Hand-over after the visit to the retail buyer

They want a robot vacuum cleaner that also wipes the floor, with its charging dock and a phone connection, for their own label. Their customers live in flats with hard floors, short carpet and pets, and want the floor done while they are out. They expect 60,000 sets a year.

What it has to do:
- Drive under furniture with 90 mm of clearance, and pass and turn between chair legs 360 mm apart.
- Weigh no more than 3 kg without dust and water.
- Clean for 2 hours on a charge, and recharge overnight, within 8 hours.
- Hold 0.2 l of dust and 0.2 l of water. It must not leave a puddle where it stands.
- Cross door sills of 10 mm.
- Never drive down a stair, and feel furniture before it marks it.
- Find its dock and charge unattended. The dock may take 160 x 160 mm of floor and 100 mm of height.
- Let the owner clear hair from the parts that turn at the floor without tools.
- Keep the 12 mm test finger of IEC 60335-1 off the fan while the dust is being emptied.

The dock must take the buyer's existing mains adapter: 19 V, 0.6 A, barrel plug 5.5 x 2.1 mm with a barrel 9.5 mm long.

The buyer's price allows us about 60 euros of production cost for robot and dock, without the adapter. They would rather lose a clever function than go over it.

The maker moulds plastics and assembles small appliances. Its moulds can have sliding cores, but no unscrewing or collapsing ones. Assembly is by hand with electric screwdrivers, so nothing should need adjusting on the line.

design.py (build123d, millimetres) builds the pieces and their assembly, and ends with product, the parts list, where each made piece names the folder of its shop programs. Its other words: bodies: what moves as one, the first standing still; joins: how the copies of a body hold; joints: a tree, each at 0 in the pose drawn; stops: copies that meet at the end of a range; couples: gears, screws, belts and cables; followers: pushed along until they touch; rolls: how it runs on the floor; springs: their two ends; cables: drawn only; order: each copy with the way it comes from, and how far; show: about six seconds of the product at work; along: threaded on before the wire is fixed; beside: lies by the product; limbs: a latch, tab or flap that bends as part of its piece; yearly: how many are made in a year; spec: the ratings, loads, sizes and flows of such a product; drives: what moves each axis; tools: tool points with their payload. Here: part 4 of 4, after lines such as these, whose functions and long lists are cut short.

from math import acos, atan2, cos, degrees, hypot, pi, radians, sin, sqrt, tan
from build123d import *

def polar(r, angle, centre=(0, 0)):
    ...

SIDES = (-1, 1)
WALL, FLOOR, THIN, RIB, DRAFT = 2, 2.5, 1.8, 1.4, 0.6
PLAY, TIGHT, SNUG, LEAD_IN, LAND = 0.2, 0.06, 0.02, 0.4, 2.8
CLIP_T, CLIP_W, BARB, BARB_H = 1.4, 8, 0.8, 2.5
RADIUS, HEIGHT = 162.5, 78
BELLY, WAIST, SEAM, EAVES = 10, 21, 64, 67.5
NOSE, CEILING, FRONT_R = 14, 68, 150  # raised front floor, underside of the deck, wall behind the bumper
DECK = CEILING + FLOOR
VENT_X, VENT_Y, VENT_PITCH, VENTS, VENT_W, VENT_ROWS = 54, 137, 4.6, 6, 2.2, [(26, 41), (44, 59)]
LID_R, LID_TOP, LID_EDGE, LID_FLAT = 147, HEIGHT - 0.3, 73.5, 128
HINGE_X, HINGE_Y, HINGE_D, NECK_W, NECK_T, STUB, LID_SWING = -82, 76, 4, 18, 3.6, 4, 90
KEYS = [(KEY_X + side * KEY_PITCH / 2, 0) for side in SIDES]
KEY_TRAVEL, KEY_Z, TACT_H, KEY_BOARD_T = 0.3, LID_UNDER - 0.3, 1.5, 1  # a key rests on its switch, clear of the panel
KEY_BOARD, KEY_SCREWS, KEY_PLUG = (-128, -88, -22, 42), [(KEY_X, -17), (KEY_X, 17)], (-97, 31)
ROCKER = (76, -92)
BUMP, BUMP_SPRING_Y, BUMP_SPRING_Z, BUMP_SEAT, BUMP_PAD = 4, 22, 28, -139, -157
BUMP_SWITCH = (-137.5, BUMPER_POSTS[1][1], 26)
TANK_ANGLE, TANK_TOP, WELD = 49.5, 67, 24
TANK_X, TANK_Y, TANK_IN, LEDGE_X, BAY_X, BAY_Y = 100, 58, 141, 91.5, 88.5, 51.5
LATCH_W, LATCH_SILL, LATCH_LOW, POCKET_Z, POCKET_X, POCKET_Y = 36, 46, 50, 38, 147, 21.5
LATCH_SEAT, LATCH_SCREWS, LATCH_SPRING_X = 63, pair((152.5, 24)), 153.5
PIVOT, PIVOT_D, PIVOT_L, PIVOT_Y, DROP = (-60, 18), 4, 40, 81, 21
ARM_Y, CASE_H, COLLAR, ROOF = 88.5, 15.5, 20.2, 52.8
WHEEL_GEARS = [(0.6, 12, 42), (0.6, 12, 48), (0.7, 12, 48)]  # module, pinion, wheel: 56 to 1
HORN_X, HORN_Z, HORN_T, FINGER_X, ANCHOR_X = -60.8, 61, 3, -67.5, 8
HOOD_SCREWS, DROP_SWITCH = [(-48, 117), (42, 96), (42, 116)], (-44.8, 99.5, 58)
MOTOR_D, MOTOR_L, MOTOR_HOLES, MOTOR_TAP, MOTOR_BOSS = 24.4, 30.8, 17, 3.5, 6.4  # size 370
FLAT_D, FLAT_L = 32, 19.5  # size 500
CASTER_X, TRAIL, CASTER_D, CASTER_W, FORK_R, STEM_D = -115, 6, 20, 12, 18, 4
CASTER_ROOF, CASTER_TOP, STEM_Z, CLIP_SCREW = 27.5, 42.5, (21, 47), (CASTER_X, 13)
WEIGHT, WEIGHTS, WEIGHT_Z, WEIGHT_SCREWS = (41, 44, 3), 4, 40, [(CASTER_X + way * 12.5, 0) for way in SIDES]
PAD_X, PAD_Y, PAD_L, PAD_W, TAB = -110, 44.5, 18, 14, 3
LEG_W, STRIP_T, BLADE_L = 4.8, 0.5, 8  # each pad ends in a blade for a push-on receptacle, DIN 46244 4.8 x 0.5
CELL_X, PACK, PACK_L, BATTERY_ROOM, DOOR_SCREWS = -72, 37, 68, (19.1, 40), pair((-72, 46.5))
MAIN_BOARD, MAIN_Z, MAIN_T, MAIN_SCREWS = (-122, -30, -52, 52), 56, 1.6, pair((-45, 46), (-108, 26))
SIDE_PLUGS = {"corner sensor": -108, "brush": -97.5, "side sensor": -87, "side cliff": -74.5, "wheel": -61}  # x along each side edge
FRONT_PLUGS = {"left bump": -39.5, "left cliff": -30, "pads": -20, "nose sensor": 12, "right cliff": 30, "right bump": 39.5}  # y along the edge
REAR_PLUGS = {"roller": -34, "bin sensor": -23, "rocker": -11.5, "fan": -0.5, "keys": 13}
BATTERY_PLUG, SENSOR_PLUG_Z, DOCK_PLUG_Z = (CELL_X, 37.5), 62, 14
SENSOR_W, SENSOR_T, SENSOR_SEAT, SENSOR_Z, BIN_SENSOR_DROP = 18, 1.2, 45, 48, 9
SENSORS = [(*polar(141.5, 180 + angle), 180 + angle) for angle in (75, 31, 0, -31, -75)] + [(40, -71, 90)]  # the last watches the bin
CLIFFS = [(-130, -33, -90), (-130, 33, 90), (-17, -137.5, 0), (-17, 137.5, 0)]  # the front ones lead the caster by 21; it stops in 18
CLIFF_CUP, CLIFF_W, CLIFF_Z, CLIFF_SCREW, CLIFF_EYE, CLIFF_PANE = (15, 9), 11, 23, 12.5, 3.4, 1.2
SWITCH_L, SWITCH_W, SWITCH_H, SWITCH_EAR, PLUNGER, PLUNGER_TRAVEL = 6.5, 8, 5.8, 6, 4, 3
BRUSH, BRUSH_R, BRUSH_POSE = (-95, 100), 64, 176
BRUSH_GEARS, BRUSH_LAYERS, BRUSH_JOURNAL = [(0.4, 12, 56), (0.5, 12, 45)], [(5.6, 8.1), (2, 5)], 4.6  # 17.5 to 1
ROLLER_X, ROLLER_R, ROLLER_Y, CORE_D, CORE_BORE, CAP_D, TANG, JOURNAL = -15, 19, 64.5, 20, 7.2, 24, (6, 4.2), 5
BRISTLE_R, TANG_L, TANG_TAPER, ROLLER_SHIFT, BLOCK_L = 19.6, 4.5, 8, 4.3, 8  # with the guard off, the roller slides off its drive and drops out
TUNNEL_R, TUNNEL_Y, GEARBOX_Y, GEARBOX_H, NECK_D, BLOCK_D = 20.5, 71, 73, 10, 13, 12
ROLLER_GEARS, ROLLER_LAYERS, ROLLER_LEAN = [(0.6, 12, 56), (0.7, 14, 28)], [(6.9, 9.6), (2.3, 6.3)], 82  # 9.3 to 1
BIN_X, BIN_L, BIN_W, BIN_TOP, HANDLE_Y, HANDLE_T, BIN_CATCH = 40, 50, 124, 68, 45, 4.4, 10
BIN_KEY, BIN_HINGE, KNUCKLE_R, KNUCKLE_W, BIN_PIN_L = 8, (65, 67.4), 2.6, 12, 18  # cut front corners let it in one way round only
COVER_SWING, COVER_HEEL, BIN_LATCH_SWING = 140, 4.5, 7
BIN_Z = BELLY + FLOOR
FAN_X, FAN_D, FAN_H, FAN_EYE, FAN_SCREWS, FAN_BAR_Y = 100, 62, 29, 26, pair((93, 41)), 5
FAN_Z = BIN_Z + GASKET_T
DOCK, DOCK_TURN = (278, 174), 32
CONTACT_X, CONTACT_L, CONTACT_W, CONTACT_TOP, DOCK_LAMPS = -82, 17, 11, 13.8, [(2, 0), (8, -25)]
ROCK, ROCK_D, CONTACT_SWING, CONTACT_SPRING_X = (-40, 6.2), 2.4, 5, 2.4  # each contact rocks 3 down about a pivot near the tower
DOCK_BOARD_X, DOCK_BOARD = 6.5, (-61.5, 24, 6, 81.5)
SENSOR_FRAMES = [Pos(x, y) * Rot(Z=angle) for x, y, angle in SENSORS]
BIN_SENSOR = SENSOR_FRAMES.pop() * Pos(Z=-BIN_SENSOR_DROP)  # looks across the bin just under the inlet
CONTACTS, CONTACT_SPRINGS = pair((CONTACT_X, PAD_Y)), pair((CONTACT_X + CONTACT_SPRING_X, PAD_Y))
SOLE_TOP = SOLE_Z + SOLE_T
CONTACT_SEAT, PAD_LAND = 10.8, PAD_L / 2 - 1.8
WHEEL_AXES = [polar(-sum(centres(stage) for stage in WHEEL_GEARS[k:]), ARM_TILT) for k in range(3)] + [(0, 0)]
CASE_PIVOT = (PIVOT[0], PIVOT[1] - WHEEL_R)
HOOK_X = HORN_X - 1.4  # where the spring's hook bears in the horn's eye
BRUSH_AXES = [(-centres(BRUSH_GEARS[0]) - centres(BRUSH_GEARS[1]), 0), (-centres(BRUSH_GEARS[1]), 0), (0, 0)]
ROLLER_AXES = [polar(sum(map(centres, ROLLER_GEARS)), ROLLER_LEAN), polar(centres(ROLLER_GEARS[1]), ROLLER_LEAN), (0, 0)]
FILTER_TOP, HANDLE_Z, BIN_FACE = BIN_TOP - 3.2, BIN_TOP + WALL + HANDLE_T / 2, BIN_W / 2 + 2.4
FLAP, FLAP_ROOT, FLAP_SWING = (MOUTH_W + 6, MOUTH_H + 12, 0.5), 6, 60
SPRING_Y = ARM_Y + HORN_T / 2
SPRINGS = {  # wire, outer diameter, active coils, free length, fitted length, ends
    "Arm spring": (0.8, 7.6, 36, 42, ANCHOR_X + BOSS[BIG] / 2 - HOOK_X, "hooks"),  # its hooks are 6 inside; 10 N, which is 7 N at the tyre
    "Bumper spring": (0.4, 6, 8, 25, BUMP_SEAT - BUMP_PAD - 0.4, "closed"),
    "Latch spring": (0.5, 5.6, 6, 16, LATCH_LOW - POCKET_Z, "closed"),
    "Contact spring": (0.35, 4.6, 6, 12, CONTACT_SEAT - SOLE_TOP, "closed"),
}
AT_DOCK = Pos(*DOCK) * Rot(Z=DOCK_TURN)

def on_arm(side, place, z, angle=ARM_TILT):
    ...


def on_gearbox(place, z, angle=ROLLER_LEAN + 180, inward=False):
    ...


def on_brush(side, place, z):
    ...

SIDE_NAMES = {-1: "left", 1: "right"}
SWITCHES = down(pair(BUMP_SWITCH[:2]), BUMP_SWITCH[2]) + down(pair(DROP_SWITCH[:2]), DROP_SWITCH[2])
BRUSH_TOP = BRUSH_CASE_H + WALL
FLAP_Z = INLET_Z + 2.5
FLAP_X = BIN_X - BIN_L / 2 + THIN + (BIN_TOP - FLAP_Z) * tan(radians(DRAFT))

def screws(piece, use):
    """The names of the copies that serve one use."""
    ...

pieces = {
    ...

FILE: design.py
    "Screw M3x5": {"bought": "ISO7045 M3x5"},  # the motors' screws go in with thread-locking compound
    "Screw M2.5x5": {"bought": "ISO7045 M2.5x5"},
}
X, Y, Z = [1, 0, 0], [0, 1, 0], [0, 0, 1]
FORE, LEFT, BELOW = [-1, 0, 0], [0, -1, 0], [0, 0, -1]
DOCK_FRONT, DOCK_SIDE = ([*polar(1, DOCK_TURN + angle), 0] for angle in (180, -90))


def point(place):
    return list(place.position)


def copies(name, *numbers):
    return [f"{name}-{n}" for n in numbers]


def hinge(name, on, at, axis, **more):
    return {"name": name, "type": "hinge", "on": on, "moves": name, "at": list(at), "axis": axis, **more}


def slide(name, on, at, axis, travel, **more):
    return {**hinge(name, on, at, axis, **more), "type": "slide", "range": [0, travel]}


def stop(joint, at, *between):
    return {"joint": joint, "at": at, "between": list(between)}


def mesh(follows, drive, stage, *between):
    return {"follows": follows, "drive": drive, "ratio": -stage[2] / stage[1], "between": list(between)}


def put(names, way=None, travel=80):
    return {"put": [names] if isinstance(names, str) else names, **({"from": way, "travel": travel} if way else {})}


def group(name, *steps):
    return {"group": name, "steps": list(steps)}


def big(use):
    return screws("Screw 2.6x8", use)


def small(use):
    return screws("Screw 2.2x6.5", use)


bodies = {
    "frame": ["Chassis-1"],
    "bumper": ["Bumper-1", "Bumper window-1", "Bumper band-1", "Bumper strip-1", *small("bumper")],
    "lid": ["Lid-1"],
    "tank": ["Tank-1", "Tank base-1", "Filler plug-1", "Air valve-1", "Latch spring-1", "Mop plate-1", "Mop pad-1", *copies("Wick", 1, 2, 3, 4),
             *copies("Hook-and-loop tape", 1, 2), *screws("Flange screw", "latch")],
    "latch": ["Latch-1"],
    "bin": ["Bin-1", "Inlet flap-1", "Foam filter-1", "HEPA filter-1", "Filter seal-1"],
    "bin cover": ["Bin cover-1", "Bin hinge pin-1", *copies("Handle pin", 1, 2)],
    "handle": ["Bin handle-1"],
    "caster": ["Caster fork-1", "Caster stem-1", "Caster pin-1"],
    "caster roller": ["Caster roller-1"],
    "roller": ["Roller core-1", "Drive cap-1", "Idle cap-1", "Socket gear-1", *copies("Roller blade", 1, 2), *copies("Bristle strip", 1, 2),
               *screws("Flange screw", "idle")],
    "roller gear": ["Roller gear-1"],
    "roller rotor": ["Roller rotor-1", "Motor pinion-3"],
    "fan": ["Fan impeller-1"],
}
joins = [
    ["Bumper window-1", "Bumper-1", "glue"], ["Bumper band-1", "Bumper-1", "glue"], ["Light guide-1", "Panel-1", "glue"], ["Power switch-1", "Top cover-1", "snap"],
    ["Tank base-1", "Tank-1", "weld"], ["Filler plug-1", "Tank-1", "press"], ["Air valve-1", "Filler plug-1", "press"], ["Mop plate-1", "Tank base-1", "snap"],
    ["Bin hinge pin-1", "Bin cover-1", "press"], ["Inlet flap-1", "Bin-1", "glue"], ["Roller guard-1", "Chassis-1", "snap"], ["Squeegee-1", "Roller guard-1", "glue"],
    ["Duct gasket-1", "Roller housing-1", "glue"], ["Duct gasket-2", "Fan duct-1", "glue"], ["Fan seal-1", "Fan duct-1", "glue"],
    ["Filter seal-1", "HEPA filter-1", "glue"],
    ["Caster stem-1", "Caster fork-1", "press"], ["Caster pin-1", "Caster fork-1", "press"],
    ["Drive cap-1", "Roller core-1", "press"], ["Idle cap-1", "Roller core-1", "press"], ["Motor pinion-3", "Roller rotor-1", "glue"],
    ["Roller gear pin-1", "Gearbox plate-1", "press"],
    ["Power socket-1", "Dock board-1", "solder"], ["Beam baffle-1", "Dock board-1", "stake"], *[[name, "Dock sole-1", "glue"] for name in copies("Dock foot", 1, 2, 3, 4)],
    # Two screws draw tower and sole together, which shuts the base, the socket plate, the board and the springs in
    ["Dock tower-1", "Dock base-1", "rests"], ["Socket plate-1", "Dock base-1", "rests"],
    *[[name, "Dock sole-1", "rests"] for name in ("Dock board-1", *copies("Contact spring", 1, 2))],
]
joints = [
    slide("bumper", "frame", (-RADIUS, 0, BUMP_SPRING_Z), X, BUMP),  # a knock on one side also shifts it sideways in its flared slots
    hinge("lid", "frame", (HINGE_X, 0, LID_EDGE), LEFT, range=[0, LID_SWING], holds_by=["Friction pad-1", "Lid-1"]),
    slide("tank", "frame", (TANK_X, 0, WAIST), X, 70, comes_out=True, after={"latch": LATCH_LOW - LATCH_SILL}),
    slide("latch", "tank", (LATCH_SPRING_X, 0, LATCH_LOW), BELOW, LATCH_LOW - LATCH_SILL),
    slide("bin", "frame", (BIN_X, 0, BIN_Z), Z, 70, comes_out=True, after={"lid": LID_SWING}, holds_by=["Duct gasket-1", "Bin-1"]),
    hinge("bin cover", "bin", (BIN_X, *BIN_HINGE), FORE, range=[0, COVER_SWING], after={"lid": LID_SWING, "bin": 70, "bin latch": BIN_LATCH_SWING}),
    hinge("handle", "bin cover", (BIN_X, 0, HANDLE_Z), Y, range=[0, 90], after={"lid": LID_SWING}),
    hinge("caster", "frame", (CASTER_X, 0, CASTER_ROOF), Z),
    hinge("caster roller", "caster", (CASTER_X + TRAIL, 0, CASTER_D / 2), LEFT),
    *[hinge(name, "frame", point(on_gearbox(place, 0)), LEFT) for name, place in zip(("roller rotor", "roller gear", "roller"), ROLLER_AXES)],
    hinge("fan", "frame", (FAN_X, 0, FAN_Z + 12), BELOW),
]
stops = [
    stop("bumper", 0, "Bumper strip-1", "Chassis-1"), stop("bumper", BUMP, "Bumper-1", "Chassis-1"),
    stop("lid", 0, "Lid-1", "Top cover-1"), stop("lid", LID_SWING, "Lid-1", "Panel-1"),
    stop("tank", 0, "Tank base-1", "Chassis-1"), stop("bin", 0, "Bin-1", "Chassis-1"),
    stop("latch", 0, "Latch-1", screws("Flange screw", "latch")[0]), stop("latch", LATCH_LOW - LATCH_SILL, "Latch-1", "Tank-1"),
    stop("handle", 0, "Bin handle-1", "Bin cover-1"), stop("handle", 90, "Bin handle-1", "Bin cover-1"),
    stop("bin cover", 0, "Bin cover-1", "Bin-1"), stop("bin cover", COVER_SWING, "Bin cover-1", "Bin-1"),
]
couples = [mesh("roller gear", "roller", ROLLER_GEARS[1], "Roller gear-1", "Socket gear-1"),
           mesh("roller rotor", "roller gear", ROLLER_GEARS[0], "Motor pinion-3", "Roller gear-1")]
drives = [
    {"joint": "roller", "by": ["Roller motor-1", "Roller rotor-1"], "rated": 0.045, "peak": 0.15, "speed": 4200},
    {"joint": "fan", "by": ["Fan-1", "Fan impeller-1"], "rated": 0.005, "peak": 0.01, "speed": 90000},
]
springs = [{"copy": "Latch spring-1", "from": ["tank", [LATCH_SPRING_X, 0, POCKET_Z]], "to": ["latch", [LATCH_SPRING_X, 0, LATCH_LOW]]}]
followers, modules = [], []

for n, side in enumerate(SIDES, 1):
    name, outward, inward = SIDE_NAMES[side], [0, side, 0], [0, -side, 0]
    case, cover, hood = (f"{name.title()} {piece}-1" for piece in ("gear case", "gear cover", "wheel hood"))
    arm, wheel, brush = f"{name} arm", f"{name} wheel", f"{name} brush"
    train = [f"{name} wheel rotor", f"{name} first gear", f"{name} second gear", wheel]
    wheels = [f"Motor pinion-{n}", f"First gear-{n}", f"Second gear-{n}", f"Axle gear-{n}"]
    brush_train, brush_wheels = [f"{brush} rotor", f"{brush} gear", brush], [f"Brush pinion-{n}", f"Brush gear-{n}", f"Brush shaft-{n}"]
    pins, bushes, tufts = copies("Gear pin", 2 * n - 1, 2 * n), copies("Bush", 2 * n - 1, 2 * n), copies("Tuft", 3 * n - 2, 3 * n - 1, 3 * n)
    key_name, contact_name = ("home key", "start key")[n - 1], f"{name} dock contact"
    bodies |= {
        arm: [case, cover, f"Wheel motor-{n}", f"Pivot pin-{n}", *pins, *bushes, *small(f"{name} case"), *screws("Screw M3x5", name)],
        train[0]: [f"Wheel rotor-{n}", wheels[0]], train[1]: [wheels[1]], train[2]: [wheels[2]], wheel: [wheels[3], f"Axle-{n}", f"Wheel hub-{n}", f"Tyre-{n}"],
        brush_train[0]: [f"Brush rotor-{n}", brush_wheels[0]], brush_train[1]: [brush_wheels[1]], brush: [brush_wheels[2], f"Brush hub-{n}", *tufts, *small(brush)],
        f"{name} bump switch": [f"Detector plunger-{n}"], f"{name} drop switch": [f"Detector plunger-{n + 2}"],
        key_name: [f"Key-{n}", f"Key switch stem-{n}"],  # the key only lies on the stem
        contact_name: [f"Contact carrier-{n}", f"Dock contact-{n}"],
    }
    joins += [
        [wheels[0], f"Wheel rotor-{n}", "glue"], [wheels[3], f"Axle-{n}", "press"], [f"Wheel hub-{n}", f"Axle-{n}", "press"], [f"Tyre-{n}", f"Wheel hub-{n}", "overmould"],
        *[[pin, case, "press"] for pin in (*pins, f"Pivot pin-{n}", bushes[0])], [bushes[1], cover, "press"], [f"Pivot pin-{n}", cover, "press"],
        [brush_wheels[0], f"Brush rotor-{n}", "glue"], [f"Brush gear pin-{n}", f"Brush case-{n}", "press"], *[[name, f"Brush hub-{n}", "glue"] for name in tufts],
        [f"Key switch-{n}", "Key board-1", "solder"], [f"Handle pin-{n}", "Bin cover-1", "press"], [f"Wick-{n}", "Tank base-1", "press"],
        [f"Wick-{n + 2}", "Mop plate-1", "press"],
        [f"Hook-and-loop tape-{n}", "Mop plate-1", "glue"], [f"Friction pad-{n}", "Top cover-1", "glue"],
        [f"Hook-and-loop tape-{n}", "Mop pad-1", "sew"],
        [f"Charging pad-{n}", "Bottom cover-1", "stake"], [f"Dock contact-{n}", f"Contact carrier-{n}", "stake"],  # their tabs are folded over
    ]
    joints += [
        hinge(arm, "frame", point(on_arm(side, CASE_PIVOT, PIVOT_Y + PIVOT_L / 2 - ARM_Y)), Y, range=[0, DROP], lifted=True),
        *[hinge(shaft, arm, point(on_arm(side, place, CASE_H / 2)), LEFT) for shaft, place in zip(train, WHEEL_AXES)],
        *[hinge(shaft, "frame", point(on_brush(side, place, 0)), [0, 0, side]) for shaft, place in zip(brush_train, BRUSH_AXES)],
        *[slide(f"{name} {use} switch", "frame", point(SWITCHES[k] * Pos(Z=SWITCH_H / 2)), X, PLUNGER_TRAVEL) for use, k in (("bump", n - 1), ("drop", n + 1))],
        slide(key_name, "frame", (*KEYS[n - 1], KEY_Z), BELOW, KEY_TRAVEL),
        hinge(contact_name, "frame", point(AT_DOCK * Pos(ROCK[0], side * PAD_Y, ROCK[1])), DOCK_SIDE, range=[0, CONTACT_SWING]),
    ]
    stops += [
        stop(arm, 0, case, hood), stop(arm, DROP, case, hood),
        stop(key_name, KEY_TRAVEL, f"Key switch stem-{n}", f"Key switch-{n}"),
        stop(contact_name, 0, f"Contact carrier-{n}", "Dock base-1"), stop(contact_name, CONTACT_SWING, f"Dock contact-{n}", "Dock sole-1"),
    ]
    couples += [mesh(train[k], train[k + 1], WHEEL_GEARS[k], wheels[k], wheels[k + 1]) for k in (2, 1, 0)]
    couples += [mesh(brush_train[k], brush_train[k + 1], BRUSH_GEARS[k], brush_wheels[k], brush_wheels[k + 1]) for k in (1, 0)]
    followers += [{"joint": f"{name} bump switch", "between": [f"Detector plunger-{n}", "Bumper-1"], "toward": -1},
                  {"joint": f"{name} drop switch", "between": [f"Detector plunger-{n + 2}", case], "toward": -1}]
    drives += [{"joint": wheel, "by": [f"Wheel motor-{n}", f"Wheel rotor-{n}"], "rated": 0.12, "peak": 0.3, "speed": 480},
               {"joint": brush, "by": [f"Brush motor-{n}", f"Brush rotor-{n}"], "rated": 0.025, "peak": 0.08, "speed": 900}]
    springs += [
        {"copy": f"Arm spring-{n}", "from": [arm, [HOOK_X, side * SPRING_Y, HORN_Z]], "to": ["frame", [HOOK_X + SPRINGS["Arm spring"][4], side * SPRING_Y, HORN_Z]]},
        {"copy": f"Bumper spring-{n}", "from": ["frame", [BUMP_SEAT, side * BUMP_SPRING_Y, BUMP_SPRING_Z]], "to": ["bumper", [BUMP_PAD, side * BUMP_SPRING_Y, BUMP_SPRING_Z]]},
        {"copy": f"Contact spring-{n}", "from": ["frame", point(AT_DOCK * Pos(*CONTACT_SPRINGS[n - 1], SOLE_TOP))],
         "to": [contact_name, point(AT_DOCK * Pos(*CONTACT_SPRINGS[n - 1], CONTACT_SEAT))]},
    ]
    modules += [
        group(f"{name} axle", put(f"Axle-{n}"), put(wheels[3], inward, 20)),
        group(f"{name} cover", put(cover), put(bushes[1], inward, 15)),
        group(wheel, put(f"Wheel hub-{n}"), {"put": [f"Tyre-{n}"], "in_place": "poured"}),
        group(arm, put(case), put([f"Wheel motor-{n}", f"Wheel rotor-{n}"], inward, 20), put(screws("Screw M3x5", name), outward, 25), put(wheels[0], outward, 25),
              put([*pins, bushes[0], f"Pivot pin-{n}"], outward, 30), put(wheels[1], outward, 25), put(wheels[2], outward, 25), put(f"@{name} axle", outward, 25),
              put(f"@{name} cover", outward, 30), put(small(f"{name} case"), outward, 25), put(f"@{wheel}", outward, 25)),
        group(f"{name} hood", put(hood), put([f"Detector switch-{n + 2}", f"Detector plunger-{n + 2}"], Z, 20), put(small("drop switches")[n - 1], Z, 20)),
        group(f"{brush} motor", put(f"Brush cover-{n}"), put([f"Brush motor-{n}", f"Brush rotor-{n}"], Z, 20), put(screws("Screw M2.5x5", name), BELOW, 15),
              put(brush_wheels[0], BELOW, 15)),
        group(f"{brush} drive", put(f"Brush case-{n}"), put([f"Brush gear pin-{n}", brush_wheels[2]], Z, 25), put(brush_wheels[1], Z, 20), put(f"@{brush} motor", Z, 20)),
        group(brush, put(f"Brush hub-{n}"), put(tufts, Z, 20)),
        group(contact_name, put(f"Contact carrier-{n}"), put(f"Dock contact-{n}", Z, 20)),
    ]

order = [
    *modules,
    group("caster", put("Caster fork-1"), put("Caster stem-1", Z, 15), put("Caster roller-1", BELOW, 20), put("Caster pin-1", LEFT, 30)),
    group("roller", put("Roller core-1"), put(copies("Roller blade", 1, 2) + copies("Bristle strip", 1, 2), Y, 140), put("Drive cap-1", LEFT, 15),
          put("Idle cap-1", Y, 15), put("Idle block-1", Y, 15), put(screws("Flange screw", "idle"), Y, 15)),
    group("guard", put("Roller guard-1"), put("Squeegee-1", BELOW, 10)),
    group("roller drive", put("Gearbox plate-1"), put(["Roller motor-1", "Roller rotor-1"], Y, 20), put(screws("Screw M3x5", "roller"), LEFT, 20),
          put(["Motor pinion-3", "Roller gear pin-1", "Socket gear-1"], LEFT, 25),
          put("Roller gear-1", LEFT, 20), put("Gearbox cover-1", LEFT, 20), put(small("gearbox"), Y, 45)),
    group("roller unit", put("Roller housing-1"), put("Duct gasket-1", X, 10), put("@roller drive", LEFT, 45)),
    group("fan duct", put("Fan duct-1"), put("Duct gasket-2", FORE, 10), put("Fan seal-1", BELOW, 10)),
    group("bottom cover", put("Bottom cover-1"), put(copies("Charging pad", 1, 2), BELOW, 15)),
    group("bin cover", put("Bin cover-1"), put("Bin handle-1", Z, 10), put("Handle pin-1", LEFT, 30), put("Handle pin-2", Y, 30)),
    group("filter", put("HEPA filter-1"), put("Filter seal-1", X, 10)),
    group("bin", put("Bin-1"), {"put": ["Inlet flap-1"], "path": [[3, 0, 0], [0, 0, 45]]}, {"put": ["@filter"], "from": [sin(radians(DRAFT)), 0, 1], "travel": 60},
          put("Foam filter-1", Z, 60), {"put": ["@bin cover"], "turn": {"at": [BIN_X, *BIN_HINGE], "axis": FORE, "angle": 90}, "from": Z, "travel": 25},
          put("Bin hinge pin-1", X, 25)),
    group("mop", put("Mop plate-1"), put(copies("Wick", 3, 4), Z, 15), put(copies("Hook-and-loop tape", 1, 2), BELOW, 10), put("Mop pad-1", BELOW, 10)),
    group("tank", put("Tank base-1"), put(copies("Wick", 1, 2), BELOW, 15), put("Tank-1", Z, 15), put(["Latch spring-1", "Filler plug-1"], Z, 35), put("Air valve-1", Z, 15),
          put("Latch-1", Z, 25), put(screws("Flange screw", "latch"), Z, 15), put("@mop", BELOW, 30)),
    group("key board", put("Key board-1"), put(["Key switch-1", "Key switch stem-1"], Z, 10), put(["Key switch-2", "Key switch stem-2"], Z, 10)),
    group("panel", put("Panel-1"), put("Light guide-1", BELOW, 12)),
    group("top", put("Top cover-1"), put("Power switch-1", Z, 30), put("@key board", Z, 15), put(small("keys"), Z, 15), put(copies("Key", 1, 2), Z, 15),
          put(copies("Friction pad", 1, 2), Z, 10), put("Lid-1", Z, 30), put("@panel", Z, 15), put(small("panel"), BELOW, 25)),
    group("bumper", put("Bumper-1"), put(["Bumper window-1", "Bumper band-1"], FORE, 150)),
    group("dock board", put("Dock board-1"), put(["Power socket-1", "Beam baffle-1"], DOCK_FRONT, 20), put("Socket plate-1", DOCK_SIDE, 15)),
    *[group(f"sensor {n}", put(f"Sensor board-{n}"), put(f"Sensor shade-{n}", [*polar(1, angle), 0], 15)) for n, (_, _, angle) in enumerate(SENSORS[:-1], 1)],
    put("Chassis-1"),
    put("Stem clip-1", Z), put(small("stem clip"), Z), put("@caster", BELOW, 35),
    *[put(name, Z) for name in copies("Counterweight", *range(1, WEIGHTS + 1))], put(screws("Screw 2.6x20", "weight"), Z),
    put("@bottom cover", BELOW, 25), put(big("bottom"), BELOW, 25),  # the pads' leads are pushed onto their blades from inside, before the main board goes in
    put(copies("Cliff cup", 1, 2, 3, 4), Z), put(copies("Cliff shade", 1, 2, 3, 4), Z), put(copies("Cliff board", 1, 2, 3, 4), Z), put(small("cliffs"), Z),
    put(["Detector switch-1", "Detector plunger-1"], Z), put(["Detector switch-2", "Detector plunger-2"], Z), put(small("bump switches"), Z),
    put("@roller unit", Z), put(big("roller"), Z),
    put("@left brush drive", Z), put("@right brush drive", Z), put(screws("Screw 2.6x10", "brushes"), Z),
    put("@left arm", Z), put("@right arm", Z), put("@left hood", Z), put("@right hood", Z), put(big("hoods"), Z),
    put(copies("Arm spring", 1, 2), Z, 30), put(screws("Flange screw", "anchors"), Z, 30),
    put("Fan mount-1", Z), put(["Fan-1", "Fan impeller-1"], Z), put("@fan duct", Z), put(big("fan"), Z), put("Outlet foam-1", Z),
    *[put(f"@sensor {n}", Z, 40) for n in range(1, 6)], put("Sensor board-6", Z, 40), put("Main board-1", Z, 30), put(big("board"), Z, 30),
    put("@bin", Z), put("@tank", X, 100),
    put("@top", Z, 40), put(big("top"), BELOW),
    put(copies("Bumper spring", 1, 2), FORE, 30), put("@bumper", FORE, 170), put("Bumper strip-1", BELOW, 25), put(small("bumper"), BELOW, 25),
    put("Battery-1", BELOW, 55), put("Battery door-1", BELOW, 25), put(big("door"), BELOW, 25),
    {"put": ["@roller"], "path": [[0, ROLLER_SHIFT, 0], [0, 0, -45]]}, put("@guard", BELOW, 30),
    put("@left brush", BELOW, 20), put("@right brush", BELOW, 20), put(small("left brush") + small("right brush"), BELOW, 20),
    put("Dock sole-1", Z), put(copies("Contact spring", 1, 2), Z, 20), put("@left dock contact", Z, 20), put("@right dock contact", Z, 20), put("Dock base-1", Z),
    put("@dock board", Z), put("Dock tower-1", Z), put(big("tower") + small("sole") + screws("Screw 2.2x4.5", "forks"), BELOW),
    put(copies("Dock foot", 1, 2, 3, 4), BELOW, 10),
]
DOCK_COPIES = ["Dock base-1", "Dock sole-1", "Dock tower-1", "Socket plate-1", "Dock board-1", "Power socket-1", *copies("Dock foot", 1, 2, 3, 4), *big("tower"),
               "Beam baffle-1", *small("sole"), *screws("Screw 2.2x4.5", "forks"),
               *[copy for name in ("Contact carrier", "Dock contact", "Contact spring") for copy in copies(name, 1, 2)]]


def lead(colours, *corners, d=0.8, end="frame"):
    """A bundle with a core of each colour. It runs straight from corner to corner and rounds each; its last end lies on the body named."""
    corners, colours = [Vector(corner) for corner in corners], colours.split()
    ring = (d + 0.05) / 2 / sin(pi / len(colours)) if len(colours) > 1 else 0
    ways = [(b - a).normalized() for a, b in zip(corners, corners[1:])]
    aside, bend, stations = Plane(corners[0], z_dir=ways[0]).y_dir, 4.5 * d + ring, []
    for a, b, before, way in zip(corners, corners[1:], ways[:1] + ways, ways):
        aside -= (before + way) * aside.dot(way) / (1 + before.dot(way))
        span, start, stop_short = (b - a).length, bend * (a != corners[0]), bend * (b != corners[-1])
        steps = [start, span - stop_short] if span > start + stop_short + d else [span * start / (start + stop_short)]
        stations += [(a + way * step, way, aside) for step in steps]
    cores = []
    for k, colour in enumerate(colours):
        u, v = polar(ring, 360 * k / len(colours))
        through = [["frame", list(at + aside * u + way.cross(aside) * v), list(way)] for at, way, aside in stations]
        through[-1][0] = end
        cores.append({"d": d, "finish": f"{colour} plastic", "through": through})
    return cores


def within(frame, x, y, z):
    return (frame * Pos(x, y, z)).position

def sensor_end(k, run):
    return [within([*SENSOR_FRAMES, BIN_SENSOR][k], -SENSOR_T / 2 - PLUG_H - gap, 0, SENSOR_PLUG_Z) for gap in (run, 0)]


def from_front(name, shift=0, run=6):
    return [(MAIN_BOARD[0] - MOUTH - gap, FRONT_PLUGS[name] + shift, PLUG_Z) for gap in (0, run)]


def from_rear(name, shift=0, run=8):
    return [(MAIN_BOARD[1] + MOUTH + gap, REAR_PLUGS[name] + shift, PLUG_Z) for gap in (0, run)]


def from_side(name, side, shift=0, run=6):
    return [(SIDE_PLUGS[name] + shift, side * (MAIN_BOARD[3] + MOUTH + gap), PLUG_Z) for gap in (0, run)]


def battery_lead(k, colour):
    """Its loop lets the pack out of the well before it is unplugged."""
    start, end, y, low, top = CELL_X - 14.5 - 1.8 * k, CELL_X + 2.5 * k, BATTERY_PLUG[1], NOSE + 6 - 1.8 * k, MAIN_Z - PLUG_H + 1
    return lead(colour, (start, PACK_L / 2, NOSE + 30), (start, y, NOSE + 22), (start, y, low), (end + 5, y, low), (end + 5, y, NOSE + 22),
                (end, y, top - 4), (end, y, top), d=1.5)


# Rails: the pack gives 14.4 V, 3.2 Ah, 1.3 A on average and 3 A with the roller jammed, through a 4 A fuse and the rocker, which cuts every drive
#   and the charger. A step-down converter makes 3.3 V, 0.5 A of it. The dock takes 19 V, 0.6 A at its socket; once it finds the robot's 10k across its
#   contacts, it feeds the pads and the charger, whose own IC holds 0.5 A and 16.8 V. The pads' leads take the outer poles of the only three-pole PH plug.
# Wheel motors, 0.7 A at the peak: an H-bridge each, which also brakes; with encoder and drop switch on a six-pole PH plug at the side.
# Roller motor, 1.5 A, and brush motors, 0.3 A: low-side switches with diodes and shunts, two-pole PH plugs. Fan, 1.1 A: its own driver; supply, PWM and tacho on a four-pole XH.
# Infrared boards (five-pole PH), cliff boards (four-pole PH), bumper switches (two-pole GH) and the key board (six-pole GH) go to the controller's inputs.
PLUG_Z, MOUTH, PLUG_H, WIRE = MAIN_Z + MAIN_T + 2.6, 0.5, 7, 1.3
POLES = {-1: "red", 1: "black"}
TWIN, CLIFF_LEAD, SENSOR_LEAD = "white black", "red black white yellow", "red black white yellow green"
PAD_WAYS = {-1: [(-128.5, -27.5, 50), (-116, -37, 44)], 1: [(-131, -8, 56), (-131, 16, 56), (-116, 37, 46)]}  # round the counterweight
AISLE = 7.5  # between the roller's motor and the bin
leads = [
    *[battery_lead(k, colour) for k, colour in ((-1, "red"), (0, "white"), (1, "black"))],
    lead(SENSOR_LEAD, *from_front("nose sensor", run=4.5), *sensor_end(2, 4.5)),
    lead(CLIFF_LEAD, *from_rear("bin sensor", run=35), (AISLE - 1, -76, 58.5), (18, -83.2, 58), (31, -83.2, 57), *sensor_end(5, 4.5)),
    lead("red black blue yellow", *from_rear("fan", run=36.5), (AISLE, 72, PLUG_Z), (36, 72, 65.2), (78, 72, 65.2), *[(78, y, FAN_Z + 8) for y in (52, 36)], d=WIRE),
    lead(SENSOR_LEAD + " blue", *from_rear("keys", run=8), (-21, REAR_PLUGS["keys"] + 9, 66.4), (-60, REAR_PLUGS["keys"] + 9, 66.4), (-78, KEY_PLUG[1], 60),
         (*KEY_PLUG, 60), (*KEY_PLUG, DECK - 5)),
]
for n, side in enumerate(SIDES):
    name, colour = SIDE_NAMES[side], POLES[side]
    encoder, tab = within(on_arm(side, WHEEL_AXES[0], 0), -10.2, 0, -MOTOR_L - 3.5), within(on_gearbox(ROLLER_AXES[0], 0), 0, 8 * side, -MOTOR_L - 2.5)
    cliff = CLIFF_Z + SENSOR_T + PLUG_H
    leads += [
        lead(("blue", "orange")[n] + " brown red yellow black", *from_side("wheel", side, -2, 12), (-75, side * 66, 52), (-75, encoder.Y, 46),
             (-75, encoder.Y, encoder.Z), encoder, end=f"{name} arm"),
        lead(TWIN, *from_side("wheel", side, 4, 8), (-30, side * 76, 66), (-30, side * 90, 66), (-30, side * DROP_SWITCH[1], 63),
             (DROP_SWITCH[0] + SWITCH_L / 2, side * DROP_SWITCH[1], 63)),
        *[lead(POLES[-side * way], *from_side("brush", side, way), (BRUSH[0] + 8 * way, side * 60, 49.3),
               within(on_brush(side, BRUSH_AXES[0], BRUSH_TOP), 0, -8 * side * way, FLAT_L + 1.8), d=WIRE) for way in SIDES],
        lead(SENSOR_LEAD, from_side("corner sensor", side)[0], *sensor_end(2 + side, 8)),
        lead(SENSOR_LEAD, *from_side("side sensor", side), (-93, side * 70, PLUG_Z), (-93, side * 98, PLUG_Z), (-74, side * 109, SENSOR_PLUG_Z), *sensor_end(2 + 2 * side, 9)),
        lead(CLIFF_LEAD, *from_side("side cliff", side), (-91, side * 65, 55), (-91, side * 103, 55), (-76, side * 120, 52), (-52, side * 129.3, 50), (-22, side * 129.3, 50),
             (*CLIFFS[n + 2][:2], cliff + 10), (*CLIFFS[n + 2][:2], cliff)),
        lead(CLIFF_LEAD, *from_front(f"{name} cliff", run=5), (*CLIFFS[n][:2], cliff + 12), (*CLIFFS[n][:2], cliff)),
        lead(TWIN, *from_front(f"{name} bump"), (BUMP_SWITCH[0] + 1.5, side * BUMP_SWITCH[1], 42), (BUMP_SWITCH[0] + 1.5, side * BUMP_SWITCH[1], BUMP_SWITCH[2] + SWITCH_H)),
        lead(POLES[-side], *from_front("pads", 2 * side), *PAD_WAYS[side],
             *[(PAD_X + PAD_L / 2 + TAB, side * PAD_Y, z) for z in (40, NOSE + STRIP_T / 2 + BLADE_L)], d=WIRE),
        lead(colour, *from_rear("roller", side, tab.X - MAIN_BOARD[1] - 6), tab, d=WIRE),
        lead("red", *from_rear("rocker", 1.25 * side), (AISLE + 2 * side, REAR_PLUGS["rocker"] + 1.25 * side, 64.5), (AISLE + 2 * side, -78 + 2 * side, 64.5),
             (34, ROCKER[1] + 2.4 * side, 65.5),
             (52, ROCKER[1] + 2.4 * side, 65.5), (58, ROCKER[1] + 2.4 * side, 44), *[(ROCKER[0], ROCKER[1] + 2.4 * side, z) for z in (44, DECK - 17.1)], d=1.5),
        lead(colour, *[within(AT_DOCK, *corner) for corner in ((DOCK_BOARD_X - 8, side, DOCK_PLUG_Z), (-10, side, DOCK_PLUG_Z), (-14, side * 14, 5), (-21, side * 30, 4.5),
                                                               (-25, side * PAD_Y, 3.5), (-52, side * PAD_Y, 3.5), (-64, side * PAD_Y, ROCK[1]),
                                                               (CONTACT_X + CONTACT_L / 2, side * PAD_Y, ROCK[1]))], d=WIRE, end=f"{name} dock contact"),
    ]
cables = [core for cores in leads for core in cores]

product = {
    "name": "Robot vacuum and mop with charging dock",
    "yearly": 60000,
    "pieces": pieces, "bodies": bodies, "joins": joins, "joints": joints, "stops": stops, "couples": couples, "followers": followers,
    "drives": drives, "springs": springs, "cables": cables, "order": order,
    "beside": DOCK_COPIES,  # the dock is a unit of its own, which stands on the floor
    # The flap is glued by its upper edge, and bends over its whole height
    "limbs": [{"name": "flap", "of": "Inlet flap-1", "box": [[-FLAP[0], -FLAP[1], -1], [FLAP[0], FLAP_ROOT, 2]], "at": [FLAP_X + FLAP[2] / 2, 0, FLAP_Z + FLAP_ROOT],
               "axis": LEFT, "range": [0, FLAP_SWING]},
              {"name": "bin latch", "of": "Bin cover-1", "box": [[-CLIP_W, -BIN_FACE - 5, BIN_Z], [CLIP_W, -BIN_W / 2 + 0.1, BIN_TOP - 0.1]],
               "at": [BIN_X, -BIN_FACE - PLAY - CLIP_T / 2, BIN_TOP - 0.1], "axis": FORE, "range": [0, BIN_LATCH_SWING]}],
    "rolls": {"along": FORE, "wheels": [["left wheel", "Tyre-1"], ["right wheel", "Tyre-2"], ["caster roller", "Caster roller-1"]]},
    # It has no arm: its payload is the dust in the bin and the water in the tank
    "tools": [{"on": "Bin-1", "at": [BIN_X, 0, BIN_Z + 20], "payload_kg": 0.1}, {"on": "Tank base-1", "at": [128, 0, WELD], "payload_kg": 0.2}],
    "show": [
        {"move": {"roll": 260, "left brush": 900, "right brush": 900, "roller": 1800, "fan": 4500}, "seconds": 2.2, "steady": True},
        {"move": {"bumper": BUMP}, "seconds": 0.3},
        {"move": {"roll": 120, "bumper": 0, "left brush": 1440, "right brush": 1440, "roller": 2880, "fan": 7200}, "seconds": 1.3, "steady": True},
        {"move": {"lid": LID_SWING, "latch": LATCH_LOW - LATCH_SILL}, "seconds": 0.8},
        {"move": {"handle": 90}, "seconds": 0.4},
        {"move": {"bin": 70, "tank": 40}, "seconds": 0.8},
        {"move": {"bin latch": BIN_LATCH_SWING}, "seconds": 0.2},
        {"move": {"bin cover": COVER_SWING}, "seconds": 0.5},
    ],
    "spec": {"grams": 2500, "volts": 14.4, "watts": 18, "run_hours": 2,
             "flows": [{"of": "air", "bar": 0.02, "in": [ROLLER_X + TUNNEL_R - 4, 0, BELLY + 2], "out": [VENT_X + 3 * VENT_PITCH, VENT_Y, VENT_ROWS[0][1] - 5],
                        "open": {"flap": FLAP_SWING}, "bore": 8}]},
}
